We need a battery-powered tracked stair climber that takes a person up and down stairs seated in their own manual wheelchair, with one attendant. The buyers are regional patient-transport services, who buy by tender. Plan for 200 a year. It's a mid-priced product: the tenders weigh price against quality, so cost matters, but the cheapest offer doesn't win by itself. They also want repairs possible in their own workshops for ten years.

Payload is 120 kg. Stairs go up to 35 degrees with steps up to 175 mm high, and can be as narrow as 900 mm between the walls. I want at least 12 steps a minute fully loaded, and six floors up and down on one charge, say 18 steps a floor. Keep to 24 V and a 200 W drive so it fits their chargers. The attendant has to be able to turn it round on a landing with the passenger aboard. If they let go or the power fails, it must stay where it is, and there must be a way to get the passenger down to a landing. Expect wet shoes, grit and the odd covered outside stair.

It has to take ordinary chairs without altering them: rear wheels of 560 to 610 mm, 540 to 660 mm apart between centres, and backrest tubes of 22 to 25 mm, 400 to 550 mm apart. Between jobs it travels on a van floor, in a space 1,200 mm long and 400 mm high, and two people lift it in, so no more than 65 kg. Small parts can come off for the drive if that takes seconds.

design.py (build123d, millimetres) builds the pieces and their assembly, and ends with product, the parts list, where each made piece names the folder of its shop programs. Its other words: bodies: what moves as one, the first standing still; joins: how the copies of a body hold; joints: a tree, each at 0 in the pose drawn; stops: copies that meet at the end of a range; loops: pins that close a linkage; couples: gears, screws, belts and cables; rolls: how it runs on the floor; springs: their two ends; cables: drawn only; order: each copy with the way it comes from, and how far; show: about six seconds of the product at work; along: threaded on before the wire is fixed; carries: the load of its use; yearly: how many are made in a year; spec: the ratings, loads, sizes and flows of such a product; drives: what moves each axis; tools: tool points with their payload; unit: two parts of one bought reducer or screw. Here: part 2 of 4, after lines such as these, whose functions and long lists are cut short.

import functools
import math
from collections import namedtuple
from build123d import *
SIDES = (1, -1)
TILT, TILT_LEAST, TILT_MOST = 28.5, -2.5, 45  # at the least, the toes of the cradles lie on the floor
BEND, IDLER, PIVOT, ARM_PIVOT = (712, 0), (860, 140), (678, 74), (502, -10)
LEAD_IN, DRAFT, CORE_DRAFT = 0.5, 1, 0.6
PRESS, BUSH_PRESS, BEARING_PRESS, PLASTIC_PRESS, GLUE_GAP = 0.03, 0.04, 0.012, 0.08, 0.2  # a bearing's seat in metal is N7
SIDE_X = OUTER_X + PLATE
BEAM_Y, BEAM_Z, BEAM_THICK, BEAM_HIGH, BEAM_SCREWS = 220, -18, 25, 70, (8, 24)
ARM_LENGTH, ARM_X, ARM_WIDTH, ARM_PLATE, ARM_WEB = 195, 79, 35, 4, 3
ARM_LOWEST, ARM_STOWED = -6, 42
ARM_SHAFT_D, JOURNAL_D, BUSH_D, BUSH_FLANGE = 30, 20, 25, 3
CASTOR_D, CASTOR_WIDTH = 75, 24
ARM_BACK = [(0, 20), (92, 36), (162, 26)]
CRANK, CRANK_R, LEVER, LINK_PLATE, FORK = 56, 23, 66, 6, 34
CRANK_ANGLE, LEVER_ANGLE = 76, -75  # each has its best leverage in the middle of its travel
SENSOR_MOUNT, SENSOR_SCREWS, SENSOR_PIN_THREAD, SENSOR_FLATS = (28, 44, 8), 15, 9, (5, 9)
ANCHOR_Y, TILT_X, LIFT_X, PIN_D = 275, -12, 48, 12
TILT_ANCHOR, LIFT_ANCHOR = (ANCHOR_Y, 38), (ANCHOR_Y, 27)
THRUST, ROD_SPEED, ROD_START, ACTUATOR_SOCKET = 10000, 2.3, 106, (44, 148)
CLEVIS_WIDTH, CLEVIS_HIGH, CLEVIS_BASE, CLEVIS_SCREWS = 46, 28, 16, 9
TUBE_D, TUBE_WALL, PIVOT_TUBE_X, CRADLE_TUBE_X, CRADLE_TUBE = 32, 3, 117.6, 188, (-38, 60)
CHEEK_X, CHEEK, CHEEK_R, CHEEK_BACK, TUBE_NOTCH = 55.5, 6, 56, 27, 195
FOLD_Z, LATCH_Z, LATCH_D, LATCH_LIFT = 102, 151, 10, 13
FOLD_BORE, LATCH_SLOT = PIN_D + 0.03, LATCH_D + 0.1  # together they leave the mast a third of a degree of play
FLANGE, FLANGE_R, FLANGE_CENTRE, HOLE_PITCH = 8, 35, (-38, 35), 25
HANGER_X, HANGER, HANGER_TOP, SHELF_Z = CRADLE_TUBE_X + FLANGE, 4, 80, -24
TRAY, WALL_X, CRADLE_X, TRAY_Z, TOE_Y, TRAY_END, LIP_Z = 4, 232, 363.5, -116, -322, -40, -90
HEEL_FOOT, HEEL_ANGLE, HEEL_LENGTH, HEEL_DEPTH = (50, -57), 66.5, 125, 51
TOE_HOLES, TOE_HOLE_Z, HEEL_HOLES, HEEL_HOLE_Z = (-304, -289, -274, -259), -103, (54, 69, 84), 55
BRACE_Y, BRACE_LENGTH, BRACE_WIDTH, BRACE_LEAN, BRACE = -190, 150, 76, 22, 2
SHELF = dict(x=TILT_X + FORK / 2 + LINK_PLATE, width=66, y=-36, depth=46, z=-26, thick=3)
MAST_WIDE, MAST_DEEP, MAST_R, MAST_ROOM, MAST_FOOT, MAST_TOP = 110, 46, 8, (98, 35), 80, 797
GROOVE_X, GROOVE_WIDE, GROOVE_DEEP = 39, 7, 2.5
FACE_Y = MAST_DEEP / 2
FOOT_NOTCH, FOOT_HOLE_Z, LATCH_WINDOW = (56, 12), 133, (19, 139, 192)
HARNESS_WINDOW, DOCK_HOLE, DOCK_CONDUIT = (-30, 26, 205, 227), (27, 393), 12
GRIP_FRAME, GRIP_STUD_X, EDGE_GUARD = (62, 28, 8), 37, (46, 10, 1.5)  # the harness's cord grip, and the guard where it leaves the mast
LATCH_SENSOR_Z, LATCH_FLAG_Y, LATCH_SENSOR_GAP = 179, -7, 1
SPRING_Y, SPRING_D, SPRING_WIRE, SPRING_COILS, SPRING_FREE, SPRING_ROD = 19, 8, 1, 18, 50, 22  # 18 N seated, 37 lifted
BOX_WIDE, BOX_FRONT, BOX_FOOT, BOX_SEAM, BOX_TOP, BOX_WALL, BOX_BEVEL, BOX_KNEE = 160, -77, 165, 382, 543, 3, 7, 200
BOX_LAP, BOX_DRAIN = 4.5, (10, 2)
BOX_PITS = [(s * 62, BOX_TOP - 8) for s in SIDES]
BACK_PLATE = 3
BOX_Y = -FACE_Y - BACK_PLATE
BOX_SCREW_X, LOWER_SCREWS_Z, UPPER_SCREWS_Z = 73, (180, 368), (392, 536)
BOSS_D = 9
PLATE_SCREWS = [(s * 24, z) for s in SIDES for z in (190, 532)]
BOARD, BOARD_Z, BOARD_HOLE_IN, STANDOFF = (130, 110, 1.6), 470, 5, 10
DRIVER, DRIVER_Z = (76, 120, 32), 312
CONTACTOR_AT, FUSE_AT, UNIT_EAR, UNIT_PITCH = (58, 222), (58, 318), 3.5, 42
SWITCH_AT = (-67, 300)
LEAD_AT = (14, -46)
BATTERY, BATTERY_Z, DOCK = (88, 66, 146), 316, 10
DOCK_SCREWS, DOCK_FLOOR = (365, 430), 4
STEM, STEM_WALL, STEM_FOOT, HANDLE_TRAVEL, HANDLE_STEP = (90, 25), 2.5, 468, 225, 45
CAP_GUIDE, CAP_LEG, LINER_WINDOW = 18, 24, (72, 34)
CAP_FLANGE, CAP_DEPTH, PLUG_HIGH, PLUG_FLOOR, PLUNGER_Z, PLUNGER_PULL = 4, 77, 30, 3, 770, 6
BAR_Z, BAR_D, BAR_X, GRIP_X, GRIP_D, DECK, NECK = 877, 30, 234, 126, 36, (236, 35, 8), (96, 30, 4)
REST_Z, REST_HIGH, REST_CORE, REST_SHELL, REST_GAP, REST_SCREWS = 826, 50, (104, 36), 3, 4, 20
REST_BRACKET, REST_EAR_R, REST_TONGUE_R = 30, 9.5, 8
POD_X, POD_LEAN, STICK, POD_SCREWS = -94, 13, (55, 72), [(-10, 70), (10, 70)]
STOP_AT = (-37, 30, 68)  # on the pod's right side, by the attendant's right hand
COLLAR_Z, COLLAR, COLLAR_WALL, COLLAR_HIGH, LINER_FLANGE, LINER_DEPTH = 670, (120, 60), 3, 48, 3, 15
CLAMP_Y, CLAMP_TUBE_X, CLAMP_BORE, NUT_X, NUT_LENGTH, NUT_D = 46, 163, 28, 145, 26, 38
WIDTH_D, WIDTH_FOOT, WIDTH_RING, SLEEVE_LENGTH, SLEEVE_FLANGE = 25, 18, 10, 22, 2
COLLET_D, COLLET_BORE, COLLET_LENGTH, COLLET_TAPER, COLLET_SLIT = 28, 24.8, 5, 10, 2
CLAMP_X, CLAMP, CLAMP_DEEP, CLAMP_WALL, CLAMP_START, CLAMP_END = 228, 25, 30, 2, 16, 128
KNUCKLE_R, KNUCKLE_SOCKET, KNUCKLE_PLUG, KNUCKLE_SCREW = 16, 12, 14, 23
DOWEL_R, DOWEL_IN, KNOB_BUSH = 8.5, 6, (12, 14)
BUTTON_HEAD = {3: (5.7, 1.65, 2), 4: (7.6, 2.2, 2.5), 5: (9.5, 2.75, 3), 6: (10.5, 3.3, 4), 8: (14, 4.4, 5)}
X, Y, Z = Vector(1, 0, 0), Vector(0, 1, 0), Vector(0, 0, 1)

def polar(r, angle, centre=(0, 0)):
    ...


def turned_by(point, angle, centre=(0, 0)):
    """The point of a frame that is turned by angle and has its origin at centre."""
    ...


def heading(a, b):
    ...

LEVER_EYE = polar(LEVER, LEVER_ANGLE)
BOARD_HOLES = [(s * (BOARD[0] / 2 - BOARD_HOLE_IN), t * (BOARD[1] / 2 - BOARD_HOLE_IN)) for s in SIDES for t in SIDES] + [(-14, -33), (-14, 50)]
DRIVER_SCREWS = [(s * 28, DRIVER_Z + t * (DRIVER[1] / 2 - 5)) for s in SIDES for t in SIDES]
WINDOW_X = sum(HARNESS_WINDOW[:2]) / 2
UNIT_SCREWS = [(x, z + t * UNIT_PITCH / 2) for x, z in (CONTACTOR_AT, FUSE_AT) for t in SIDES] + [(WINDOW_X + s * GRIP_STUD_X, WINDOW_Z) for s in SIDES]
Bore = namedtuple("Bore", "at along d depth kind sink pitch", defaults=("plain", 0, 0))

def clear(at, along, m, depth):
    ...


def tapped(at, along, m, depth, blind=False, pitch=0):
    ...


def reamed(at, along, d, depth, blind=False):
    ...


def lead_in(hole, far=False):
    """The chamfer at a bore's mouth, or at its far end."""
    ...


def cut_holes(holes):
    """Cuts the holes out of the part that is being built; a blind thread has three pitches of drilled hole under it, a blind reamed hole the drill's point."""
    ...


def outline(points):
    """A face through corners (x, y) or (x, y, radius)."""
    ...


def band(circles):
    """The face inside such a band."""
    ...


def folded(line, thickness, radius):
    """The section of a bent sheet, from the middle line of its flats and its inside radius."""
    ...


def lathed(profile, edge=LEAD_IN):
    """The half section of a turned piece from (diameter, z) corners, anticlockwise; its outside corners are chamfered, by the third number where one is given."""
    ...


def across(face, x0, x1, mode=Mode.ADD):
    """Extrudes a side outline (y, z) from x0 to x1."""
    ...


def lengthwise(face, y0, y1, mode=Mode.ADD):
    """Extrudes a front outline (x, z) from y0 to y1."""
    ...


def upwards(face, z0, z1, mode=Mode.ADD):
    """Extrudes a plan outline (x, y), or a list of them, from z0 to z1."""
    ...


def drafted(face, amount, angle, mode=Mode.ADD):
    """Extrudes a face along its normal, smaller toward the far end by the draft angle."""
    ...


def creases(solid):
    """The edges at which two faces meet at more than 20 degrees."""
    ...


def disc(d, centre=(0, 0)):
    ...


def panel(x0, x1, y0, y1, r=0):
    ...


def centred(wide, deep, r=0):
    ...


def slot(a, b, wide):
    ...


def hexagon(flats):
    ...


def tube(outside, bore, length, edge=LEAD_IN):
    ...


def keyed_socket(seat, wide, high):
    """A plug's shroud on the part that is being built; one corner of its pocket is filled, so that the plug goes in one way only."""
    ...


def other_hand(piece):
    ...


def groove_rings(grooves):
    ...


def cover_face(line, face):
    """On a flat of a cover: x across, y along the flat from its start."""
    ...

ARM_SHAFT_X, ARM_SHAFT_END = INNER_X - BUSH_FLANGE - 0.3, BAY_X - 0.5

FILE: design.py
def make_arm_web():  # closes the back of the arm between its two plates
    half = ARM_WIDTH / 2 - ARM_PLATE
    with BuildPart() as part:
        across(folded([(y, z - ARM_WEB / 2 - 0.1) for y, z in ARM_BACK], ARM_WEB, 4), -half, half)
    return part.part


def link_plate(hub, bore, eye):
    with BuildPart() as part:
        across(band([((0, 0), hub), (eye, 13)]), 0, LINK_PLATE)
        cut_holes([Bore((0, 0, 0), X, bore + 0.2, LINK_PLATE), Bore((0, *eye), X, PIN_D + 0.3, LINK_PLATE)])
    return part.part


def make_crank():
    return link_plate(CRANK_R, ARM_SHAFT_D, (CRANK, 0))


def make_support_wheel():  # solid rubber tread on a hub with a plain bearing
    half, hub = CASTOR_WIDTH / 2, ARM_WIDTH / 2 - ARM_PLATE - 0.2
    side = [(6.05, hub), (12, hub), (13, half), (22, half), (23, half - 1), (25, half), (CASTOR_D / 2, half, 3)]
    with BuildPart() as part:
        revolve(Plane.XZ * outline([*[(x, -z, *r) for x, z, *r in side], *side[::-1]]), Axis.Z)
    return part.part


def make_wheel_sleeve():
    return tube(12, 8.2, ARM_WIDTH - 2 * ARM_PLATE, 0.3)


SENSOR_X = SIDE_X + SENSOR_MOUNT[2]
SENSOR_PIN_LENGTH = SENSOR_X + 8 - ARM_SHAFT_END


SENSOR_PIN_RELIEF = (-2, 2, 4.5)


def sensor_pin_blank():
    tip, seat = -SENSOR_PIN_THREAD, SENSOR_PIN_LENGTH - 12
    with BuildPart() as part:
        revolve(lathed([(0, tip), (6, tip, 0.8), (6, 0), (8, 0), (8, seat), (5.94, seat), (5.94, SENSOR_PIN_LENGTH), (0, SENSOR_PIN_LENGTH)]), Axis.Z)
    return part.part


def beside_flats(flats):
    return [panel(*sorted((s * flats / 2, s * flats)), -flats, flats) for s in SIDES]


def make_sensor_pin():  # crosses the track bay; a spanner on its flats screws it into the arm shaft, and the angle sensor slips onto them
    with BuildPart() as part:
        add(sensor_pin_blank())
        groove_rings([SENSOR_PIN_RELIEF])
        upwards(beside_flats(SENSOR_FLATS[0]), SENSOR_PIN_LENGTH - SENSOR_FLATS[1], SENSOR_PIN_LENGTH, Mode.SUBTRACT)
    return part.part


def sensor_mount_holes():
    return [clear((0, t * SENSOR_SCREWS, 0), Z, 4, SENSOR_MOUNT[2]) for t in SIDES]


def make_sensor_mount():
    wide, high, thick = SENSOR_MOUNT
    with BuildPart() as part:
        upwards(centred(wide, high, 3), 0, thick)
        cut_holes([Bore((0, 0, 0), Z, 10, thick), *sensor_mount_holes()])
    return part.part


def make_angle_sensor():
    with BuildPart() as part:
        upwards(band([((0, -SENSOR_SCREWS), 5), ((0, 0), 12)]), 0, 4)
        upwards(band([((0, 0), 12), ((0, SENSOR_SCREWS), 5)]), 0, 4)
        upwards(disc(21), 0, 13)
        cut_holes([Bore((0, 0, 0), Z, 12.2, 10.2), *[clear((0, t * SENSOR_SCREWS, 0), Z, 4, 4) for t in SIDES]])
    return part.part


def make_angle_sensor_rotor():  # its zero is taught with the arms stowed
    with BuildPart() as part:
        upwards(disc(12), 0, 9.5)
        upwards(disc(6).cut(*beside_flats(SENSOR_FLATS[0] + 0.04)).faces()[0], 0, 9.5, Mode.SUBTRACT)
    return part.part


def clevis_holes():
    eye = reamed((CLEVIS_WIDTH / 2, 0, 0), -X, PIN_D + 0.1, CLEVIS_WIDTH)
    return [eye, lead_in(eye, far=True), *[tapped((s * CLEVIS_SCREWS, BEAM_Y + BEAM_THICK - ANCHOR_Y, 0), Y, 8, CLEVIS_BASE) for s in SIDES]]


def clevis_outline():
    foot, half = BEAM_Y + BEAM_THICK - ANCHOR_Y, CLEVIS_WIDTH / 2
    prong = [(half, foot), (half, 13), (FORK / 2 + 1, 13), (FORK / 2, 12), (FORK / 2, foot + CLEVIS_BASE, 5)]
    return outline(prong + [(-x, *rest) for x, *rest in prong[::-1]])


def make_clevis():
    with BuildPart() as part:
        upwards(clevis_outline(), -CLEVIS_HIGH / 2, CLEVIS_HIGH / 2)
        cut_holes(clevis_holes())
    return part.part


def actuator_case(length):
    """Gear housing, motor and guide tube; origin at the rear eye, y toward the rod."""
    with BuildPart() as part:
        across(disc(22), -FORK / 2 + 0.5, FORK / 2 - 0.5)
        across(panel(0, 18, -9, 9), -12, 12)
        lengthwise(slot((0, 0), (40, 0), 46), 17, 66)
        lengthwise(disc(42, (40, 0)), 66, ACTUATOR_SOCKET[1])
        keyed_socket(Plane((*ACTUATOR_SOCKET, 0), x_dir=X, z_dir=Y), 14, 10)
        lengthwise(disc(30), 66, length - 54)
        cut_holes([Bore((-FORK / 2, 0, 0), X, PIN_D + 0.1, FORK), Bore((0, 62, 0), Y, 22.2, length)])
    return part.part


def actuator_rod(length):
    with BuildPart() as part:
        lengthwise(disc(22), ROD_START, length - 14)
        lengthwise(disc(18), length - 14, length)
        across(disc(22, (length, 0)), -FORK / 2 + 0.5, FORK / 2 - 0.5)
        cut_holes([Bore((-FORK / 2, length, 0), X, PIN_D + 0.1, FORK)])
    return part.part


def tilt_reach(tilt):
    return math.dist(TILT_ANCHOR, turned_by(LEVER_EYE, -tilt, PIVOT))


def lift_reach(swing):
    return math.dist(LIFT_ANCHOR, polar(CRANK, CRANK_ANGLE + swing, ARM_PIVOT))


TILT_REACH, LIFT_REACH = tilt_reach(TILT), lift_reach(0)
TILT_STROKE = [math.floor(tilt_reach(TILT_MOST) - TILT_REACH), math.ceil(tilt_reach(TILT_LEAST) - TILT_REACH)]
LIFT_STROKE = [math.floor(lift_reach(ARM_STOWED) - LIFT_REACH), math.ceil(lift_reach(ARM_LOWEST) - LIFT_REACH)]


def make_tilt_actuator():
    return actuator_case(TILT_REACH + 22)


def make_tilt_rod():
    return actuator_rod(TILT_REACH)


def make_arm_actuator():
    return actuator_case(LIFT_REACH - 4)


def make_arm_rod():
    return actuator_rod(LIFT_REACH)


# ---------------------------------------------------------------- carrier and cradles

def make_pivot_tube():  # bored for a bush at each end
    seat, floor = BUSH_D - BUSH_PRESS, PIVOT_TUBE_X - 22
    with BuildPart() as part:
        revolve(lathed([(seat, -PIVOT_TUBE_X), (TUBE_D, -PIVOT_TUBE_X), (TUBE_D, PIVOT_TUBE_X), (seat, PIVOT_TUBE_X), (seat, floor), (24, floor, 0), (24, -floor, 0), (seat, -floor)]), Axis.Z)
    return part.part


def make_cradle_tube():
    return tube(TUBE_D, TUBE_D - 2 * TUBE_WALL, 2 * CRADLE_TUBE_X, 0)


def cheek_notch(wide):
    return slot((0, LATCH_Z), (0, FOLD_Z + CHEEK_R + 14), wide)


def cheek_holes():
    return [reamed((CHEEK, 0, FOLD_Z), -X, FOLD_BORE, CHEEK)]


def cheek_blank():
    """With stock in the upper notch."""
    with BuildPart() as part:
        across(disc(2 * CHEEK_R, (0, FOLD_Z)).intersect(panel(-CHEEK_R, 0, CRADLE_TUBE[1], 200)).faces()[0], 0, CHEEK)
        across(outline([(-22, 0), (22, 0), (CHEEK_BACK, 40, 20), (CHEEK_BACK, FOLD_Z + CHEEK_R + 8, 3), (0, FOLD_Z + CHEEK_R + 8), (0, FOLD_Z), (-44, 72)]), 0, CHEEK)
        across(disc(44), 0, CHEEK)
        across(slot(CRADLE_TUBE, polar(40, TUBE_NOTCH, CRADLE_TUBE), TUBE_D + 0.2), 0, CHEEK, Mode.SUBTRACT)
        across(cheek_notch(LATCH_SLOT - 0.8), 0, CHEEK, Mode.SUBTRACT)
        across(slot((FOLD_Z - LATCH_Z, FOLD_Z), (-100, FOLD_Z), LATCH_D + 0.3), 0, CHEEK, Mode.SUBTRACT)
        cut_holes([Bore((0, 0, 0), X, TUBE_D + 0.2, CHEEK)])
    return part.part


def make_cheek():  # the latch bar drops into the upper notch when the mast stands, into the front one when it is folded
    with BuildPart() as part:
        add(cheek_blank())
        across(cheek_notch(LATCH_SLOT), 0, CHEEK, Mode.SUBTRACT)
        cut_holes(cheek_holes())
    return part.part


def make_tilt_lever():
    return link_plate(22, TUBE_D, (LEVER, 0))


def shelf_screws():
    return [(SHELF["x"] + SHELF["width"] / 2 + 3 + s * 21, SHELF["y"] + 8) for s in SIDES]


def make_sensor_shelf():
    with BuildPart() as part:
        upwards(panel(SHELF["x"], SHELF["x"] + SHELF["width"], SHELF["y"], SHELF["y"] + SHELF["depth"], 2), SHELF["z"], SHELF["z"] + SHELF["thick"])
        cut_holes([clear((*p, SHELF["z"]), Z, 4, SHELF["thick"]) for p in shelf_screws()])
    return part.part


def make_tilt_sensor():
    (x1, y), (x0, _) = shelf_screws()
    with BuildPart() as part:
        upwards(panel(x0 - 7, x1 + 7, y - 5, y + 31, 3), SHELF["z"] - 28, SHELF["z"])
        cut_holes([Bore((*p, SHELF["z"]), -Z, 4, 9) for p in shelf_screws()])
    return part.part


def make_sensor_terminal():  # four-pole plug, 5.08 pitch
    with BuildPart() as part:
        across(outline([(0, -7), (0, 7), (-5, 7), (-9, 3), (-9, -7)]), -10.5, 10.5)
        cut_holes([Bore(((k - 1.5) * 5.08, -9, -2), Y, 3, 3) for k in range(4)])
    return part.part


def cradle_flange_holes():
    return [tapped((FLANGE, *polar(HOLE_PITCH, 90 * k, FLANGE_CENTRE)), -X, 8, FLANGE) for k in range(4)]


def make_cradle_flange():
    with BuildPart() as part:
        across(band([(FLANGE_CENTRE, FLANGE_R), (CRADLE_TUBE, TUBE_D / 2 + 3)]), 0, FLANGE)
        cut_holes(cradle_flange_holes())
    return part.part


def on_heel(point):
    return turned_by(point, HEEL_ANGLE, HEEL_FOOT)


HANGER_FOOT = (6, -15)
HANGER_RAKE = 100


def toe_holes(side):
    return [clear((side * x, y, TOE_HOLE_Z), side * into, 5, TRAY) for x, into in ((CRADLE_X, -X), (WALL_X, X)) for y in TOE_HOLES]


def tray_sheet():
    half, bent = TRAY / 2, TRAY_Z + 2 * TRAY
    rake = turned_by((0, -HANGER), HEEL_ANGLE, HANGER_FOOT)
    on_rake = lambda z: (rake[0] + (z - rake[1]) / math.tan(math.radians(HEEL_ANGLE)), z)
    wall = [(TOE_Y, TRAY_Z), (TRAY_END, TRAY_Z), (TRAY_END, bent + 3), HEEL_FOOT, on_heel((HEEL_LENGTH, 0)), (92, 73, 8), (*on_rake(73), 6), (*on_rake(SHELF_Z), 4), (-208, SHELF_Z, 6), (-314, -97, 6), (TOE_Y, bent + 2)]
    lip = [(TOE_Y, TRAY_Z), (TRAY_END, TRAY_Z), (TRAY_END, LIP_Z, 16), (-308, LIP_Z, 10), (TOE_Y, bent + 2)]
    middle = (WALL_X + CRADLE_X) / 2
    with BuildPart() as shape:
        across(outline(wall), WALL_X, middle)
        across(outline(lip), middle, CRADLE_X)
    with BuildPart() as part:
        lengthwise(folded([(CRADLE_X - half, LIP_Z + 5), (CRADLE_X - half, TRAY_Z + half), (WALL_X + half, TRAY_Z + half), (WALL_X + half, HANGER_TOP)], TRAY, TRAY), TOE_Y - 5, 120)
        add(shape.part, mode=Mode.INTERSECT)
    return part.part


def make_left_tray():  # the chair's wheel stands between its lip and its wall
    with BuildPart() as part:
        add(tray_sheet())
        cut_holes([*toe_holes(1), *[clear((WALL_X, y, HEEL_HOLE_Z), X, 6, TRAY) for y in HEEL_HOLES]])
    return part.part


def make_right_tray():
    return other_hand(make_left_tray())


def make_left_hanger():  # two sets of holes, for chairs with the axle further forward or back
    t, edge = HANGER, SHELF_Z + HANGER
    shelf, rake = [(-204, edge), (2, edge)], [HANGER_FOOT, polar(HANGER_RAKE, HEEL_ANGLE, HANGER_FOOT)]
    flange = folded([(HANGER_X + t / 2, 1), (HANGER_X + t / 2, -1.5 * t), (WALL_X, -1.5 * t)], t, t)
    holes = {tuple(round(v) for v in polar(HOLE_PITCH, 90 * k, (FLANGE_CENTRE[0] - shift, FLANGE_CENTRE[1]))) for k in range(4) for shift in (0, HOLE_PITCH)}
    with BuildPart() as part:
        across(outline([*shelf, *rake, (rake[1][0] - 8, HANGER_TOP), (-76, HANGER_TOP, 12), (shelf[0][0], edge + 5)]), HANGER_X, HANGER_X + t)
        for (a, b), before, after in ((shelf, 0, 4), (rake, 7.5, 0)):  # their flats run on to close the corner
            place = Pos(0, *a) * Rot(heading(a, b), 0, 0)
            extrude(place * (Plane.XZ * flange), math.dist(a, b), dir=(0, b[0] - a[0], b[1] - a[1]))
            extrude(place * Pos(0, 0, -2 * t) * panel(HANGER_X + 2 * t + 1, WALL_X, -before, math.dist(a, b) + after), t)
        cut_holes([Bore((HANGER_X, *p), X, 8.5, t) for p in sorted(holes)])
    return part.part


def make_right_hanger():
    return other_hand(make_left_hanger())


def heel_holes(side):
    return [clear((side * CRADLE_X, *turned_by((y - HEEL_FOOT[0], HEEL_HOLE_Z - HEEL_FOOT[1]), -HEEL_ANGLE)), -X * side, 6, TRAY) for y in HEEL_HOLES]


def heel_sheet():
    half = TRAY / 2
    with BuildPart() as part:
        lengthwise(folded([(WALL_X + TRAY, half), (CRADLE_X - half, half), (CRADLE_X - half, HEEL_DEPTH + 5)], TRAY, TRAY), -5, HEEL_LENGTH + 20)
        across(outline([(0, 0), (HEEL_LENGTH, 0), (HEEL_LENGTH, 9), (135, 17, 7), (120, HEEL_DEPTH, 10), (0, HEEL_DEPTH, 40)]), WALL_X, CRADLE_X, Mode.INTERSECT)
    return part.part


def make_left_heel():  # y up its back
    with BuildPart() as part:
        add(heel_sheet())
        cut_holes(heel_holes(1))
    return part.part


def make_right_heel():
    return other_hand(make_left_heel())


def make_cradle_brace():  # closes wall and shelf to a box
    with BuildPart() as part:
        upwards(panel(0, BRACE_WIDTH, 0, BRACE_LENGTH), -BRACE / 2, BRACE / 2)
    return part.part


TOE_STOP_PLAY = 0.8  # for the tray's bends and the powder coat
TOE_STOP_LENGTH = CRADLE_X - WALL_X - 2 * TRAY - TOE_STOP_PLAY
TOE_FLOOR = TRAY_Z + TRAY - TOE_HOLE_Z  # the toe stop's sizes are from its screws
TOE_NOSE, TOE_CREST, TOE_EAR, TOE_BEVEL = (-27, TOE_FLOOR + 1.5), (21, TOE_FLOOR + 8), (12, 5), 3


def toe_stop_holes():
    return [tapped((s * TOE_STOP_LENGTH / 2, 0, 0), -X * s, 5, TOE_EAR[0]) for s in SIDES]


def toe_stop_section():
    return outline([(TOE_NOSE[0], TOE_FLOOR), (TOE_CREST[0], TOE_FLOOR), (TOE_CREST[0], TOE_EAR[1]), (-4, TOE_EAR[1]), TOE_NOSE])


def toe_ramp():
    """What is cut away between the ears, down to the ramp's face."""
    half = TOE_STOP_LENGTH / 2 - TOE_EAR[0]
    return cover_face([TOE_NOSE, TOE_CREST], 0) * panel(-half, half, -12, math.dist(TOE_NOSE, TOE_CREST) + 12)


def make_toe_stop():  # a ramp of 1 in 7 between two ears: 190 N roll a full chair over it, and the wheel then rests against its back
    half = TOE_STOP_LENGTH / 2
    with BuildPart() as part:
        across(toe_stop_section(), -half, half)
        lengthwise(outline([(TOE_BEVEL - half, TOE_FLOOR), (half - TOE_BEVEL, TOE_FLOOR), (half + 20, TOE_FLOOR + TOE_BEVEL + 20), (-half - 20, TOE_FLOOR + TOE_BEVEL + 20)]), -50, 50, Mode.INTERSECT)
        extrude(toe_ramp(), 20, mode=Mode.SUBTRACT)
        cut_holes(toe_stop_holes())
    return part.part


# ---------------------------------------------------------------- mast

def mast_section():
    def groove(centre, face, wide):
        return [(centre - wide / 2, face), (centre - wide / 2 + 1.5, face - GROOVE_DEEP, 0.5), (centre + wide / 2 - 1.5, face - GROOVE_DEEP, 0.5), (centre + wide / 2, face)]

    half = [*[(x, -y, *r) for x, y, *r in groove(-GROOVE_X, FACE_Y, GROOVE_WIDE) + groove(GROOVE_X, FACE_Y, GROOVE_WIDE)], (MAST_WIDE / 2, -FACE_Y, MAST_R),
            *[(x, y, *r) for y, x, *r in groove(0, MAST_WIDE / 2, 10)], (MAST_WIDE / 2, FACE_Y, MAST_R)]
    return Face(outline(half + [(-x, -y, *r) for x, y, *r in half]).outer_wire(), [centred(*MAST_ROOM, 4).outer_wire()])


STOP_PIN_Z = STEM_FOOT - PLUG_FLOOR - 3
MAST_WALL = FACE_Y - MAST_ROOM[1] / 2
SIDE_WALL = (MAST_WIDE - MAST_ROOM[0]) / 2


def mast_holes():
    front, rear = lambda x, z: (x, -FACE_Y, z), lambda x, z: (x, FACE_Y, z)
    return [
        Bore(front(0, FOOT_HOLE_Z), Y, 10, MAST_WALL), Bore(front(*DOCK_HOLE), Y, DOCK_CONDUIT + GLUE_GAP, MAST_WALL), Bore(front(0, STOP_PIN_Z), Y, 6, MAST_DEEP),
        *[tapped(front(*p), Y, 5, MAST_WALL) for p in PLATE_SCREWS], tapped(front(0, LATCH_SENSOR_Z), Y, 8, MAST_WALL, pitch=1),
        Bore(rear(*DOCK_HOLE), -Y, DOCK_CONDUIT + GLUE_GAP, MAST_WALL), tapped(rear(0, PLUNGER_Z), -Y, 12, MAST_WALL, pitch=1.5),
        *[tapped(rear(0, z), -Y, 5, MAST_WALL) for z in DOCK_SCREWS],
        *[reamed((s * MAST_WIDE / 2, 0, FOLD_Z), -X * s, FOLD_BORE, SIDE_WALL) for s in SIDES],
    ]


def mast_foot_notch():
    return panel(-FOOT_NOTCH[0] / 2, FOOT_NOTCH[0] / 2, MAST_FOOT - 12, MAST_FOOT + FOOT_NOTCH[1], 5)


def harness_window():
    return panel(*HARNESS_WINDOW, 6)


def mast_latch_window():
    return panel(-LATCH_WINDOW[0] / 2, LATCH_WINDOW[0] / 2, *LATCH_WINDOW[1:], 3.5)


def mast_latch_slot():
    return slot((0, LATCH_Z - 0.5), (0, LATCH_Z + LATCH_LIFT), LATCH_SLOT)


def make_mast():
    with BuildPart() as part:
        upwards(mast_section(), MAST_FOOT, MAST_TOP)
        lengthwise(mast_foot_notch(), -FACE_Y, 0, Mode.SUBTRACT)
        lengthwise(harness_window(), -FACE_Y, 0, Mode.SUBTRACT)
        lengthwise(mast_latch_window(), 0, FACE_Y, Mode.SUBTRACT)
        across(mast_latch_slot(), -MAST_WIDE, MAST_WIDE, Mode.SUBTRACT)
        cut_holes(mast_holes())
    return part.part


LATCH_BAR_X, LATCH_WIDE, LATCH_BLOCK, LATCH_BACK = CHEEK_X + CHEEK + 2, 12, 8.5, FACE_Y + 6


def latch_bar_holes():  # fitted upright, the hole lies in the neutral plane of the bar's bending
    return [tapped((0, LATCH_D / 2, 0), -Y, 4, LATCH_D)]


def latch_bar_blank():
    with BuildPart() as part:
        revolve(lathed([(0, -LATCH_BAR_X), (LATCH_D, -LATCH_BAR_X), (LATCH_D, LATCH_BAR_X), (0, LATCH_BAR_X)], 1), Axis.Z)
    return part.part


def make_latch_bar():
    with BuildPart() as part:
        add(latch_bar_blank())
        cut_holes(latch_bar_holes())
    return part.part

def latch_handle_outline():  # its plate slides on the mast's back, above and below the window
    foot, top = LATCH_WINDOW[1] - LATCH_LIFT - 8, LATCH_WINDOW[2] + 16
    low, high, plate = LATCH_Z - LATCH_BLOCK, LATCH_Z + LATCH_BLOCK, FACE_Y + 0.2
    return outline([(-9, low, 2), (plate, low), (plate, foot, 1), (LATCH_BACK, foot, 3), (LATCH_BACK, top - 8, 4), (38, top - 8, 3), (38, top, 3), (plate, top, 3), (plate, high), (-9, high, 2)])


def make_latch_handle():  # lifts the latch bar against the spring; its cheeks run in the mast's window
    guide = LATCH_WINDOW[0] / 2 - 0.15
    with BuildPart() as part:
        across(latch_handle_outline(), -LATCH_WIDE / 2, LATCH_WIDE / 2)
        across(panel(FACE_Y - MAST_WALL - 3, FACE_Y, LATCH_Z - LATCH_BLOCK, LATCH_Z + LATCH_BLOCK), -guide, guide)
        across(panel(LATCH_FLAG_Y, LATCH_FLAG_Y + 11, LATCH_Z, LATCH_SENSOR_Z + 6, 1), -LATCH_WIDE / 2, LATCH_WIDE / 2)  # carries the screw that the latch sensor sees
        cut_holes([Bore((0, LATCH_FLAG_Y, LATCH_SENSOR_Z), Y, 5, 9), Bore((-LATCH_WIDE / 2, 0, LATCH_Z), X, LATCH_D + 0.3, LATCH_WIDE), Bore((0, SPRING_Y, LATCH_Z + LATCH_BLOCK), -Z, SPRING_D + 0.6, LATCH_Z + LATCH_BLOCK - SPRING_SEAT),
                   clear((0, 0, LATCH_Z - LATCH_BLOCK), Z, 4, LATCH_BLOCK)])
        upwards(disc(SPRING_D - 2 * SPRING_WIRE - 0.6, (0, SPRING_Y)), SPRING_SEAT, SPRING_SEAT + SPRING_ROD)
    return part.part


SPRING_SEAT = LATCH_Z + 4
SPRING_LENGTH = LATCH_WINDOW[2] - SPRING_SEAT


def make_latch_spring():
    return tube(SPRING_D, SPRING_D - 2 * SPRING_WIRE, SPRING_LENGTH, 0)


LATCH_SENSOR_BACK = 14


def make_latch_sensor():  # its hexagon seats on the back plate; it switches on only when the bar is within 3 of the notch's floor
    reach = LATCH_FLAG_Y - BUTTON_HEAD[4][1] - LATCH_SENSOR_GAP - BOX_Y
    with BuildPart() as part:
        upwards(disc(8), -reach, 0)
        upwards(hexagon(11), 0, 4)
        upwards(disc(7), 4, LATCH_SENSOR_BACK)
    return part.part


def make_edge_guard():  # over the edge of the foot's notch, where the harness turns when the mast is folded
    wide, high, thick = EDGE_GUARD
    inside = MAST_WALL - FACE_Y
    with BuildPart() as part:
        across(outline([(-FACE_Y, -thick), (inside + thick, -thick, thick + 1), (inside + thick, high), (inside, high), (inside, 0), (-FACE_Y, 0)]), -wide / 2, wide / 2)
    return part.part


def make_mast_cap():  # guides the stem; its two legs are the stem's upper stop, and the plunger's body passes one of them and keeps the cap in
    with BuildPart() as part:
        upwards(centred(MAST_WIDE + 2, MAST_DEEP + 2, MAST_R), 0, CAP_FLANGE)
        upwards(centred(MAST_ROOM[0] - 0.3, MAST_ROOM[1] - 0.3, 4), -CAP_GUIDE, 0)
        upwards(centred(CAP_LEG, MAST_ROOM[1] - 0.3), -CAP_DEPTH, 0)
        for s in SIDES:
            for t in SIDES:
                upwards(panel(s * GROOVE_X - 1.7, s * GROOVE_X + 1.7, *sorted((t * (FACE_Y - GROOVE_DEEP + 0.3), t * FACE_Y))), -10, 0)
        upwards(stem_section(0.25), -CAP_DEPTH, CAP_FLANGE, Mode.SUBTRACT)
        cut_holes([Bore((0, FACE_Y, PLUNGER_Z - MAST_TOP), -Y, 12.6, FACE_Y)])
    return part.part


def back_plate_holes():
    face = lambda x, z: (x, BOX_Y, z)
    return [*[Bore(face(*p), Y, 4, BACK_PLATE) for p in DRIVER_SCREWS + UNIT_SCREWS], *[Bore(face(x, BOARD_Z + z), Y, 4.2, BACK_PLATE) for x, z in BOARD_HOLES]]


def back_plate_sheet():
    with BuildPart() as part:
        lengthwise(panel(-BOX_WIDE / 2, BOX_WIDE / 2, BOX_FOOT, BOX_TOP, 6), BOX_Y, -FACE_Y)
        for opening in (harness_window(), disc(DOCK_CONDUIT + 0.5, DOCK_HOLE), disc(8.5, (0, LATCH_SENSOR_Z)), Pos(*SWITCH_AT) * centred(12.9, 19.2)):
            lengthwise(opening, BOX_Y, -FACE_Y, Mode.SUBTRACT)
        cut_holes([*[clear((x, BOX_Y, z), Y, 5, BACK_PLATE) for x, z in PLATE_SCREWS],
                   *[clear((s * BOX_SCREW_X, BOX_Y, z), Y, 4, BACK_PLATE) for s in SIDES for z in LOWER_SCREWS_Z + UPPER_SCREWS_Z]])
    return part.part


def make_back_plate():  # carries the electrics and is the driver's heat sink
    with BuildPart() as part:
        add(back_plate_sheet())
        cut_holes(back_plate_holes())
    return part.part


@functools.cache
def box_form(less):
    """Both housings as one solid, smaller all round by less; drafted from the back plate forward."""
    half, front, bevel, foot, top = BOX_WIDE / 2 - less, BOX_FRONT + less, BOX_BEVEL - less / 2, BOX_FOOT + less, BOX_TOP - less
    with BuildPart() as part:
        drafted(Plane.XZ.offset(-BOX_Y) * outline([(-half, foot, 14 - less), (half, foot, 14 - less), (half, top, 6 - less), (-half, top, 6 - less)]), BOX_Y - BOX_FRONT + 1, DRAFT)
        upwards(outline([(-half - 5, 0), (-half - 5, front + bevel + 5), (bevel - half, front, 2), (half - bevel, front, 2), (half + 5, front + bevel + 5), (half + 5, 0)]), foot - 5, top + 5, Mode.INTERSECT)
        across(outline([(0, foot - 5), (0, top + 5), (front - 1, top + 5), (front - 1, BOX_KNEE + less / 2), (front + 12, foot + 4, 20 - less), (BOX_Y + 5, foot - 3)]), -half - 5, half + 5, Mode.INTERSECT)
        fillet([e for e in creases(part.part) if e.center().Y < BOX_Y - 1], 2.5 - less / 2)
    return part.part


def box_beyond(half, z, draft):
    """All below (-1) or above (1) a face that starts at z on the back plate, and rises (1) or falls (-1) by the draft toward the front."""
    seam = [(y, z + draft * (BOX_Y - y) * math.tan(math.radians(CORE_DRAFT))) for y in (0, 2 * BOX_FRONT)]
    return outline([*seam, *[(y, BOX_SEAM + half * BOX_TOP) for y, _ in seam[::-1]]])


def box_slice(less, half, z, draft):
    with BuildPart() as part:
        add(box_form(less))
        across(box_beyond(half, z, draft), -BOX_WIDE, BOX_WIDE, Mode.INTERSECT)
    return part.part


def box_outside(half):
    """The solid form of the lower (-1) or upper (1) housing; the lower one has a tongue that runs up inside the upper, so that the seam sheds water."""
    with BuildPart() as part:
        add(box_slice(0, half, BOX_SEAM + half * 0.05, half))
        if half < 0:
            add(box_slice(BOX_WALL / 2 + 0.1, -1, BOX_SEAM + BOX_LAP, -1))
        else:
            cut_holes([Bore((x, BOX_FRONT - 1, z), Y, 3.5, 2.2) for x, z in BOX_PITS])
    return part.part


def box_half(half):
    """The shell with four cored bosses on its side walls, for threaded inserts."""
    deep, r = BOX_Y - BOX_FRONT, BOSS_D / 2
    seats = [Plane((s * BOX_SCREW_X, BOX_Y, z), x_dir=X, z_dir=-Y) for s in SIDES for z in (UPPER_SCREWS_Z if half > 0 else LOWER_SCREWS_Z)]
    with BuildPart() as room:
        add(box_form(BOX_WALL))
        for seat in seats:
            side, in_corner = math.copysign(r, seat.origin.X), seat.origin.Z > BOX_TOP - BOSS_D
            drafted(seat * panel(*sorted((-side, 3 * side)), -r, 3 * r if in_corner else r, r - 0.5), deep, -CORE_DRAFT, Mode.SUBTRACT)
    with BuildPart() as pins:
        for seat in seats:
            extrude(seat * disc(5), 7)
            drafted(seat.offset(7) * disc(5), deep - 7, CORE_DRAFT)
        add(box_form(BOX_WALL), mode=Mode.INTERSECT)
    with BuildPart() as part:
        add(box_outside(half))
        add([room.part, pins.part], mode=Mode.SUBTRACT)
        if half > 0:
            add(box_slice(BOX_WALL / 2 - 0.1, -1, BOX_SEAM + BOX_LAP + 0.2, -1), mode=Mode.SUBTRACT)
        else:
            upwards(panel(-BOX_DRAIN[0] / 2, BOX_DRAIN[0] / 2, BOX_Y - BOX_DRAIN[1], BOX_Y), BOX_FOOT - 1, BOX_FOOT + BOX_WALL + 1, Mode.SUBTRACT)
    return part.part


def make_lower_housing():
    return box_half(-1)


def upper_housing_holes():
    return [Bore((*LEAD_AT, BOX_TOP), -Z, 9, BOX_WALL + 1)]


def make_upper_housing():
    with BuildPart() as part:
        add(box_half(1))
        cut_holes(upper_housing_holes())
    return part.part


def make_control_board():
    with BuildPart() as part:
        upwards(centred(*BOARD[:2]), 0, BOARD[2])
        cut_holes([Bore((*p, 0), Z, 3.2, BOARD[2]) for p in BOARD_HOLES])
    return part.part


def make_motor_driver():
    wide, long, high = DRIVER
    with BuildPart() as part:
        upwards(centred(wide, long, 2), 0, UNIT_EAR)
        upwards(centred(wide, long - 22, 2), UNIT_EAR, high - 8)
        for k in range(-4, 5):
            upwards(panel(8 * k - 1, 8 * k + 1, -long / 2 + 14, long / 2 - 14), high - 8, high)
        cut_holes([clear((x, z - DRIVER_Z, 0), Z, 4, UNIT_EAR) for x, z in DRIVER_SCREWS])
    return part.part


def eared_unit(wide, high):
    with BuildPart() as part:
        upwards(centred(12, UNIT_PITCH + 10, 4), 0, UNIT_EAR)
        upwards(centred(wide, 30, 2), 0, high)
        cut_holes([clear((0, t * UNIT_PITCH / 2, 0), Z, 4, UNIT_EAR) for t in SIDES])
    return part.part


def make_contactor():
    return eared_unit(30, 30)


def make_fuse_holder():
    return eared_unit(16, 24)


# Where each cable of the harness runs down inside the mast (x), to either side of the latch, and its diameter
LANES = dict(angle=(-24.5, 4), tilt=(-19.5, 5), phase_u=(-14.5, 3.6), phase_v=(-10.5, 3.6), phase_w=(-6.5, 3.6), hall=(6.5, 4), brake=(10.5, 3), arms=(15, 5), incline=(20, 4))
LANE_Y = -12.5


def make_cord_grip():  # on the back plate, over its window; it opens along its holes, so that the plugs pass, and its rubber inserts grip each cable
    wide, high, thick = GRIP_FRAME
    with BuildPart() as part:
        upwards(centred(2 * GRIP_STUD_X + 10, 12, 4), 0, UNIT_EAR)
        upwards(centred(wide, high, 2), 0, thick)
        upwards([disc(d + 0.2, (x - WINDOW_X, 0)) for x, d in LANES.values()], 0, thick, Mode.SUBTRACT)
        cut_holes([clear((s * GRIP_STUD_X, 0, 0), Z, 4, UNIT_EAR) for s in SIDES])
    return part.part


STOP_BODY = 22


def make_stop_button():  # 16 mm mushroom button
    with BuildPart() as part:
        revolve(lathed([(0, -STOP_BODY), (14, -STOP_BODY), (14, -10), (16, -10), (16, 0), (19, 0), (19, 3), (12, 3), (12, 9), (30, 9), (30, 17, 4), (0, 17)], 0), Axis.Z)
    return part.part


def make_main_switch():
    with BuildPart() as part:
        upwards(centred(19, 12.7), -11, 0)
        upwards(centred(7.8, 4.8), -17, -11)
        upwards(centred(21, 15), 0, 2)
        lengthwise(outline([(-8, 2), (8.3, 2), (8.3, 5), (-8, 2.2)]), -5, 5)
    return part.part


def make_grommet():
    with BuildPart() as part:
        revolve(lathed([(5, -BOX_WALL - 1.5), (10, -BOX_WALL - 1.5), (10, -BOX_WALL), (9, -BOX_WALL), (9, 0), (12, 0), (12, 1.5), (5, 1.5)]), Axis.Z)
    return part.part


def dock_rail(play):
    return outline([(-14 - play, 0), (14 + play, 0), (14 + play, DOCK + 2 - play), (20 + play, DOCK + 2 - play), (20 + play, DOCK + 6 + play), (-20 - play, DOCK + 6 + play), (-20 - play, DOCK + 2 - play), (-14 - play, DOCK + 2 - play)])


CONTACT, CONTACT_X, CONTACT_WIRE_X = (4, 14), 3.5, 2.5


def make_battery_dock():  # the pack slides down its rail onto its foot, and lies against its two contacts; its floor keeps them off the mast
    with BuildPart() as part:
        upwards(panel(-36, 36, 0, DOCK - 0.3, 2), 0, BATTERY[2] - 14)
        upwards(panel(-42, 42, 0, 30, 3), 0, 30)
        upwards(dock_rail(0), 30, BATTERY[2] - 20)
        for s in SIDES:
            lengthwise(Pos(DOCK_HOLE[0] + s * CONTACT_X, DOCK_HOLE[1] - BATTERY_Z) * centred(*CONTACT), DOCK_FLOOR, DOCK, Mode.SUBTRACT)
            lengthwise(disc(4.2, (DOCK_HOLE[0] + s * CONTACT_WIRE_X, DOCK_HOLE[1] - BATTERY_Z)), 0, DOCK_FLOOR, Mode.SUBTRACT)
        cut_holes([hole for z in DOCK_SCREWS for hole in (clear((0, 0, z - BATTERY_Z), Y, 5, DOCK), Bore((0, 7, z - BATTERY_Z), Y, 10, DOCK))])
    return part.part


def make_dock_contact():
    with BuildPart() as part:
        lengthwise(centred(*CONTACT), DOCK_FLOOR, DOCK)
    return part.part


def make_battery():
    wide, deep, high = BATTERY
    with BuildPart() as part:
        upwards(panel(-wide / 2, wide / 2, DOCK, DOCK + deep), 0, high)
        fillet(part.edges(), 7)
        across(panel(0, 30.3, -1, 30), -wide, wide, Mode.SUBTRACT)
        upwards(dock_rail(0.3), 30, high - 18, Mode.SUBTRACT)
        lengthwise(panel(-24, 24, 20, 86, 2), DOCK + deep - 0.5, DOCK + deep, Mode.SUBTRACT)
        upwards(panel(-16, 16, DOCK + 14, DOCK + 40, 8), high - 4, high, Mode.SUBTRACT)
        lengthwise(Pos(0, high / 2) * centred(2 * wide, 2 * high).cut(centred(wide - 1.2, high - 1.2, 6.4)).faces()[0], DOCK + 44, DOCK + 45, Mode.SUBTRACT)  # the seam of its lid
        cut_holes([Bore((s * wide / 2, DOCK + deep - 13, high - 16), -X * s, 10, 3) for s in SIDES])
        cut_holes([Bore((s * wide / 2, DOCK + 32, z), -X * s, 6, 2) for s in SIDES for z in (20, high - 20)])
    return part.part


# ---------------------------------------------------------------- handle, headrest and pod

def stem_section(more=0):
    end = (STEM[0] - STEM[1]) / 2
    return slot((-end, 0), (end, 0), STEM[1] + 2 * more)


STEM_TOP = BAR_Z - BAR_D / 2 - NECK[2]


def stem_holes():
    return [Bore((0, STEM[1] / 2, PLUNGER_Z - k * HANDLE_STEP), -Y, 6.5, STEM_WALL) for k in range(HANDLE_TRAVEL // HANDLE_STEP + 1)]


def make_stem():
    with BuildPart() as part:
        upwards(stem_section(), STEM_FOOT, STEM_TOP)
        upwards(stem_section(-STEM_WALL), STEM_FOOT, STEM_TOP, Mode.SUBTRACT)
        cut_holes(stem_holes())
    return part.part


def make_stem_shoe():  # slides in the mast, between the stop pin and the cap
    with BuildPart() as part:
        upwards(centred(MAST_ROOM[0] - 0.6, MAST_ROOM[1] - 0.6, 4), -PLUG_FLOOR, PLUG_HIGH - PLUG_FLOOR)
        upwards(stem_section(0.1), 0, PLUG_HIGH, Mode.SUBTRACT)
    return part.part


def make_neck_plate():
    with BuildPart() as part:
        upwards(centred(*NECK[:2], 12), 0, NECK[2])
    return part.part


def make_handlebar():
    return tube(BAR_D, BAR_D - 2 * TUBE_WALL, 2 * BAR_X, 0)


def make_bar_deck():  # the flat that the pod's clamp grips
    with BuildPart() as part:
        upwards(centred(*DECK[:2], 5), 0, DECK[2])
    return part.part


def make_grip():  # stretched over the bar
    length, bore = BAR_X - GRIP_X, BAR_D - 0.8
    with BuildPart() as part:
        revolve(lathed([(bore, 0), (GRIP_D, 0, 1), (GRIP_D, length + 4, 2), (4, length + 4), (4, length), (bore, length)], 0), Axis.Z)
    return part.part


def make_headrest_liner():
    wide, deep = REST_CORE
    half, out = REST_HIGH / 2, wide / 2 + REST_SHELL
    with BuildPart() as part:
        upwards(centred(wide, deep, 4), -half, half)
        upwards(centred(2 * out, REST_GAP - 0.6), -half, half)
        for z in (-half, half - LINER_FLANGE):
            upwards(centred(2 * out + 4, deep + 2 * REST_SHELL + 3, 7), z, z + LINER_FLANGE)
        upwards(stem_section(0.25), -half, half, Mode.SUBTRACT)
        lengthwise(centred(*LINER_WINDOW, 4), -deep, deep, Mode.SUBTRACT)
        across(disc(2 * REST_TONGUE_R + 2), wide / 2, out, Mode.SUBTRACT)
        across(disc(2 * REST_TONGUE_R + 2), -out, -wide / 2, Mode.SUBTRACT)
        cut_holes([Bore((-out, 0, 0), X, 9, 2 * out)])
    return part.part


SHELL_X, SHELL_Y, SHELL_HALF = REST_CORE[0] / 2 + REST_SHELL, REST_CORE[1] / 2 + REST_SHELL, REST_HIGH / 2 - LINER_FLANGE - 0.2


def rest_channel(x, y, end, side):
    """A bent channel with its outside at x and y, its flanges ending at end, cut to a side outline."""
    x, y = x - REST_SHELL / 2, y - math.copysign(REST_SHELL / 2, y)
    with BuildPart() as part:
        upwards(folded([(-x, end), (-x, y), (x, y), (x, end)], REST_SHELL, REST_SHELL), -REST_HIGH, REST_HIGH)
        across(side, -2 * x, 2 * x, Mode.INTERSECT)
    return part.part


def ear_holes(x):
    return [clear((s * x, 0, 0), -X * s, 8, REST_SHELL) for s in SIDES]


def pad_holes(y):
    return [clear((s * REST_SCREWS, y, 0), Y, 5, REST_SHELL) for s in SIDES]


def headrest_shell_holes():
    return [Bore((0, SHELL_Y, 0), -Y, 8.7, REST_SHELL), *ear_holes(SHELL_X)]


def make_headrest_shell():  # the rear half; its tongues, under the bracket's ears, take the side screws
    side = panel(REST_GAP / 2, REST_HIGH, -SHELL_HALF, SHELL_HALF).fuse(slot((0, 0), (SHELL_Y, 0), 2 * REST_TONGUE_R)).faces()[0]
    with BuildPart() as part:
        add(rest_channel(SHELL_X, SHELL_Y, -SHELL_Y, side))
        cut_holes(headrest_shell_holes())
    return part.part


def make_headrest_front():
    side = panel(-REST_HIGH, -REST_GAP / 2, -SHELL_HALF, SHELL_HALF).cut(disc(2 * REST_TONGUE_R + 0.6)).faces()[0]
    with BuildPart() as part:
        add(rest_channel(SHELL_X, -SHELL_Y, 0, side))
        cut_holes(pad_holes(-SHELL_Y))
    return part.part


def make_headrest_bracket():
    knee = (-12, REST_BRACKET / 2 - 2)
    side = band([((0, 0), REST_EAR_R), (knee, 2), ((-REST_HIGH, knee[1]), 2), ((-REST_HIGH, -knee[1]), 2), ((knee[0], -knee[1]), 2)])
    with BuildPart() as part:
        add(rest_channel(SHELL_X + REST_SHELL, REST_FACE, SHELL_Y, side))
        cut_holes([*ear_holes(SHELL_X + REST_SHELL), *pad_holes(REST_FACE)])
    return part.part


# Headrest: x across, front and rear face, half height
HEADREST_ROWS = [(0, -78, -31, 44), (24, -81, -32, 44), (47, -90, -36, 44), (68, -105, -44, 43), (85, -121, -55, 41), (97, -128, -67, 37), (106, -127, -79, 30), (112, -121, -91, 19), (115, -112, -101, 7)]
REST_FACE = -SHELL_Y - REST_SHELL


def make_headrest():  # skinned foam on a steel insert
    def section(x, front, rear, high):
        power = lambda v: math.copysign(abs(v) ** 0.8, v)
        ring = [polar(1, 22.5 * k) for k in range(16)]
        return Face(Wire([Edge.make_spline([(x, (front + rear) / 2 + (rear - front) / 2 * power(c), high * power(s)) for c, s in ring], periodic=True, parameters=list(range(17)))]))

    rows = [(-x, *rest) for x, *rest in HEADREST_ROWS[:0:-1]] + HEADREST_ROWS
    with BuildPart() as part:
        loft([section(*row) for row in rows])
        lengthwise(centred(64, REST_BRACKET, 8), -50, REST_FACE)
        cut_holes([Bore((s * REST_SCREWS, REST_FACE, 0), -Y, 5, 12) for s in SIDES])
    return part.part


def star_knob(length):
    """M6 stud from its tip at z = 0."""
    with BuildPart() as part:
        upwards(disc(38), length + 6, length + 16)
        upwards([disc(11, polar(21, 360 * k / 7)) for k in range(7)], length, length + 16, Mode.SUBTRACT)
        fillet(part.edges().filter_by(Axis.Z), 2)
        upwards(disc(15), length, length + 6)
        upwards(disc(6), 0, length)
    return part.part


def make_headrest_knob():
    return star_knob(35)


def make_collar_knob():
    return star_knob(45)


PLUNGER_HEX = 7


def make_plunger_body():  # index plunger, M12 x 1.5
    with BuildPart() as part:
        upwards(disc(12), -9, 0)
        upwards(hexagon(17), 0, PLUNGER_HEX)
        cut_holes([Bore((0, 0, -9), Z, 6.1, 20)])
    return part.part


def make_plunger_pin():
    with BuildPart() as part:
        revolve(lathed([(0, -14.5), (6, -14.5), (6, PLUNGER_HEX), (14, PLUNGER_HEX), (14, PLUNGER_HEX + 6), (21, PLUNGER_HEX + 6), (21, PLUNGER_HEX + 12, 1), (0, PLUNGER_HEX + 12)]), Axis.Z)
    return part.part


POD_FLOOR = BAR_D / 2 + DECK[2] + 8


def make_pod_clamp():  # sprung jaws on the deck and under the bar; origin on the bar's axis
    top, low = BAR_D / 2 + DECK[2], -BAR_D / 2
    upper, lower = ([turned_by((y, z), POD_LEAN) for y in ends] for z, ends in ((top, (-14, 19)), (low, (19, -16))))
    with BuildPart() as part:
        across(outline([(-24, top + 2, 2), (-19, top + 2), *upper, *lower, (-14, low - 9, 2), (35, low - 8, 20), (92, low - 10, 1), (92, low - 5, 1), (62, low - 1, 20), (48, 4, 8), (62, top - 3, 12), (94, top - 3, 2),
                        (94, top + 5, 2), (78, POD_FLOOR), (-24, POD_FLOOR, 2)]), -24, 24)
        upwards(panel(-23.5, 23.5, -24.5, 95, 12), -40, 40, Mode.INTERSECT)
        cut_holes([hole for p in POD_SCREWS for hole in (clear((*p, POD_FLOOR), -Z, 4, 8), Bore((*p, POD_FLOOR - 8), -Z, 9, 60))])
    return part.part


def make_joystick_pod():  # stick, display, gauge and six keys; the display's head rises toward the chair
    deck, knee, tip, head = 82, (4, 82), (-79, 136), 30
    face = Plane((0, *knee), x_dir=X, z_dir=(0, *polar(1, heading(knee, tip) - 90)))
    under, reach = Plane((0, -47.5, 88), x_dir=X, z_dir=(0, -72, -83)), math.dist(knee, tip)
    with BuildPart() as part:
        across(outline([(10, POD_FLOOR, 6), (82, POD_FLOOR, 6), (100, 56, 6), (96, 76, 4), (74, deck, 10), (*knee, 14), tip, (-95, 129), (-6, 52, 20)]), -38, 38)
        upwards(outline([(-head, -99), (head, -99), (head, -20, 40), (36, 24, 40), (33, 101, 24), (-33, 101, 24), (-36, 24, 40), (-head, -20, 40)]), 0, 150, Mode.INTERSECT)
        lengthwise(outline([(-22, POD_FLOOR - 1), (22, POD_FLOOR - 1), (37, 56, 10), (37, 150), (-37, 150), (-37, 56, 10)]), -100, 105, Mode.INTERSECT)
        extrude(face * panel(-40, 40, -reach - 20, head - reach).cut(disc(2 * head + 1, (0, head - reach))).faces()[0], 30, both=True, mode=Mode.SUBTRACT)
        extrude(face * panel(-19, 19, -66, -38, 2), -1, mode=Mode.SUBTRACT)
        extrude([face.offset(-1) * panel(x - 5, x + 5, y - 3.5, y + 3.5, 2) for x, y in ((-13, -16), (0, -16), (13, -16), (-7, -28), (7, -28))], 2)
        extrude([face * panel(x - 1.5, x + 1.5, -76, -70) for x in range(-12, 13, 6)], -1, mode=Mode.SUBTRACT)
        extrude(face.offset(-1) * disc(11, (0, -86)), 2)
        across(disc(22, STOP_AT[1:]), STOP_AT[0], -head)
        lengthwise(disc(10, (0, LEAD_EXIT[1])), LEAD_EXIT[0], LEAD_EXIT[0] + 8)
        across(outline([(20, 44), (84, 44), (LEAD_EXIT[0], 58), (LEAD_EXIT[0], 66), (74, 66), (70, 55), (39, 55), (39, 76), (20, 76)]), STOP_AT[0] + 14, 14, Mode.SUBTRACT)  # room for the wires
        extrude([under.offset(1) * Rot(0, 0, 60 * k) * slot((11, -3), (11, 3), 2) for k in range(6)], -2.5, mode=Mode.SUBTRACT)
        with Locations((0, *STICK)):
            Sphere(14.2, mode=Mode.SUBTRACT)
        cut_holes([Bore(STOP_AT, X, 16, 14), Bore((0, *LEAD_EXIT), Y, LEAD_D, 10), *[Bore((*p, POD_FLOOR), Z, 4, 10) for p in POD_SCREWS]])
    return part.part


def make_joystick():  # with its bellows; origin at its ball
    folds = [p for k, r in enumerate((17, 15, 13)) for p in ((r - 5, 14 + 7 * k), (r, 17.5 + 7 * k))]
    with BuildPart() as part:
        Sphere(14)
        revolve(Plane.XZ * outline([(0, 0), (6, 0), (6, 12), *folds, (7, 35), (7, 38), (16, 39, 1), (16, 43, 1), (8, 49, 6), (7, 75, 6.5), (0, 75)]), Axis.Z)
    return part.part


LEAD_D, COIL_R, COIL_PITCH, COIL_TURNS, COIL_DROP = 4.5, 6, 6.5, 88, 150
LEAD_EXIT = (94, 62)


def make_coiled_lead():  # from the pod's rear to the coil, which hangs plumb from z = 0
    path = Helix(COIL_PITCH, COIL_PITCH, COIL_R, center=(0, 0, -COIL_PITCH))
    turn = Solid.sweep(Plane(path @ 0, z_dir=path % 0) * disc(LEAD_D), path, is_frenet=True)
    low, high = turn.faces().filter_by(GeomType.PLANE).sort_by(Axis.Z)
    exit_, out = Vector(spot(POD, 0, *LEAD_EXIT)) - LEAD_TOP, Vector(toward(POD, Y))
    stations = [(path @ 1, path % 1), (Vector(COIL_R - 2, 7, 10), Z), (Vector(COIL_R, 8, COIL_DROP - 50), Z), (exit_ + out * 11, -out), (exit_, -out)]
    run = Wire([Edge.make_spline([a, b], [u * (b - a).length, v * (b - a).length], parameters=[0, 1], scale=False) for (a, u), (b, v) in zip(stations, stations[1:])])
    skin = [face for face in Solid.sweep(high, run).faces() if (face.center() - high.center()).length > 0.1]
    skin += [face.moved(Pos(0, 0, -COIL_PITCH * k)) for k in range(COIL_TURNS) for face in turn.faces().filter_by(GeomType.PLANE, reverse=True)]
    with BuildPart() as part:
        add(Solid(Shell([*skin, low.moved(Pos(0, 0, -COIL_PITCH * (COIL_TURNS - 1)))])), clean=False)
    return part.part


def make_lead_connector():  # M12 plug and socket, mated
    with BuildPart() as part:
        revolve(lathed([(LEAD_D, -44), (8, -44), (9, -30), (13, -28), (13, -8), (15, -8), (15, 8), (13, 8), (13, 28), (9, 30), (8, 44), (LEAD_D, 44)]), Axis.Z)
    return part.part


# ---------------------------------------------------------------- collar and backrest clamps

def collar_holes():
    return [clear((0, COLLAR[1] / 2, 0), -Y, 6, COLLAR_WALL)]


COLLAR_R = 9


def make_collar():
    with BuildPart() as part:
        upwards(centred(*COLLAR, COLLAR_R), -COLLAR_HIGH / 2, COLLAR_HIGH / 2)
        upwards(centred(COLLAR[0] - 2 * COLLAR_WALL, COLLAR[1] - 2 * COLLAR_WALL, COLLAR_R - COLLAR_WALL), -COLLAR_HIGH / 2, COLLAR_HIGH / 2, Mode.SUBTRACT)
        cut_holes(collar_holes())
    return part.part


def make_collar_liner():
    with BuildPart() as part:
        upwards(centred(COLLAR[0] + 2, COLLAR[1] + 2, COLLAR_R + 1), 0, LINER_FLANGE)
        upwards(centred(COLLAR[0] - 2 * COLLAR_WALL - 0.3, COLLAR[1] - 2 * COLLAR_WALL - 0.3, COLLAR_R - COLLAR_WALL), -LINER_DEPTH, 0)
        upwards(centred(MAST_WIDE + 0.6, MAST_DEEP + 0.6, MAST_R), -LINER_DEPTH, LINER_FLANGE, Mode.SUBTRACT)
    return part.part


GLAND_PITCH, GLAND_THREAD = 1, 20


def clamp_tube_holes():
    return [clear((0, TUBE_D / 2, 0), -Y, 6, TUBE_D), Bore((0, TUBE_D / 2, 0), -Y, KNOB_BUSH[0] + 0.2, TUBE_D / 2)]


def clamp_tube_blank():
    with BuildPart() as part:
        revolve(lathed([(CLAMP_BORE, -CLAMP_TUBE_X), (TUBE_D, -CLAMP_TUBE_X), (TUBE_D, CLAMP_TUBE_X), (CLAMP_BORE, CLAMP_TUBE_X)]), Axis.Z)
    return part.part


def make_clamp_tube():  # M32 x 1 at both ends for the lock collars
    with BuildPart() as part:
        add(clamp_tube_blank())
        cut_holes(clamp_tube_holes())
    return part.part


def knob_bush_holes():
    return [tapped((0, 0, KNOB_BUSH[1]), -Z, 6, KNOB_BUSH[1])]


def make_knob_bush():  # welded into the clamp tube, it gives the collar's knob its thread
    with BuildPart() as part:
        upwards(disc(KNOB_BUSH[0]), 0, KNOB_BUSH[1])
        cut_holes(knob_bush_holes())
    return part.part


def make_guide_sleeve():  # from the end of the clamp tube, z outward
    bore = WIDTH_D + 0.1
    with BuildPart() as part:
        revolve(lathed([(bore, -SLEEVE_LENGTH), (CLAMP_BORE - 0.1, -SLEEVE_LENGTH), (CLAMP_BORE - 0.1, 0), (30.5, 0), (30.5, SLEEVE_FLANGE), (bore, SLEEVE_FLANGE)], 0.3), Axis.Z)
    return part.part


COLLET_X = CLAMP_TUBE_X + SLEEVE_FLANGE
NUT_THREAD = CLAMP_TUBE_X - NUT_X + 1
NUT_FLOOR = COLLET_X - NUT_X + 1


def collet_d(along):
    return COLLET_D - 2 * along * math.tan(math.radians(COLLET_TAPER))


def lock_collar_blank():
    core, cone = TUBE_D - GLAND_PITCH, [(collet_d(z + NUT_X - COLLET_X), z) for z in (NUT_LENGTH, NUT_FLOOR)]
    with BuildPart() as part:
        revolve(lathed([(core, 0, 0.8), (NUT_D, 0, 1), (NUT_D, NUT_LENGTH, 1.5), *cone, (core, NUT_FLOOR)], 0.3), Axis.Z)
    return part.part


def make_lock_collar():  # tightened by hand, its cone closes the lock ring on the sliding tube
    with BuildPart() as part:
        add(lock_collar_blank())
        upwards(disc(TUBE_D), 0, NUT_THREAD, Mode.SUBTRACT)
    return part.part


def lock_ring_blank():
    with BuildPart() as part:
        revolve(lathed([(COLLET_BORE, 0), (COLLET_D, 0), (collet_d(COLLET_LENGTH), COLLET_LENGTH), (COLLET_BORE, COLLET_LENGTH)], 0), Axis.Z)
    return part.part


def make_lock_ring():
    with BuildPart() as part:
        add(lock_ring_blank())
        upwards(panel(0, COLLET_D, -COLLET_SLIT / 2, COLLET_SLIT / 2), 0, COLLET_LENGTH, Mode.SUBTRACT)
    return part.part


WIDTH_END = CLAMP_X - CLAMP / 2 + KNUCKLE_SOCKET
WIDTH_LENGTH = WIDTH_END - WIDTH_FOOT


def width_tube_holes():
    return [tapped((0, 0, WIDTH_LENGTH), -Z, 5, 14, blind=True), Bore((0, 0, 0), Z, 19, 145), Bore((DOWEL_R, 0, WIDTH_LENGTH), -Z, 3.1, DOWEL_IN, "flat")]


def width_tube_blank():
    with BuildPart() as part:
        revolve(lathed([(0, 0), (CLAMP_BORE - 0.3, 0), (CLAMP_BORE - 0.3, WIDTH_RING), (WIDTH_D, WIDTH_RING), (WIDTH_D, WIDTH_LENGTH), (0, WIDTH_LENGTH)]), Axis.Z)
    return part.part


def make_width_tube():  # the ring at its foot runs in the clamp tube, between the knob bush and the guide sleeve
    with BuildPart() as part:
        add(width_tube_blank())
        cut_holes(width_tube_holes())
    return part.part


# The clamp's pieces: x outward from the middle of the arm, y along the arm from the sliding tube
PLUG, PLUG_DEEP = CLAMP - 2 * CLAMP_WALL - 0.3, CLAMP_DEEP - 2 * CLAMP_WALL - 0.3
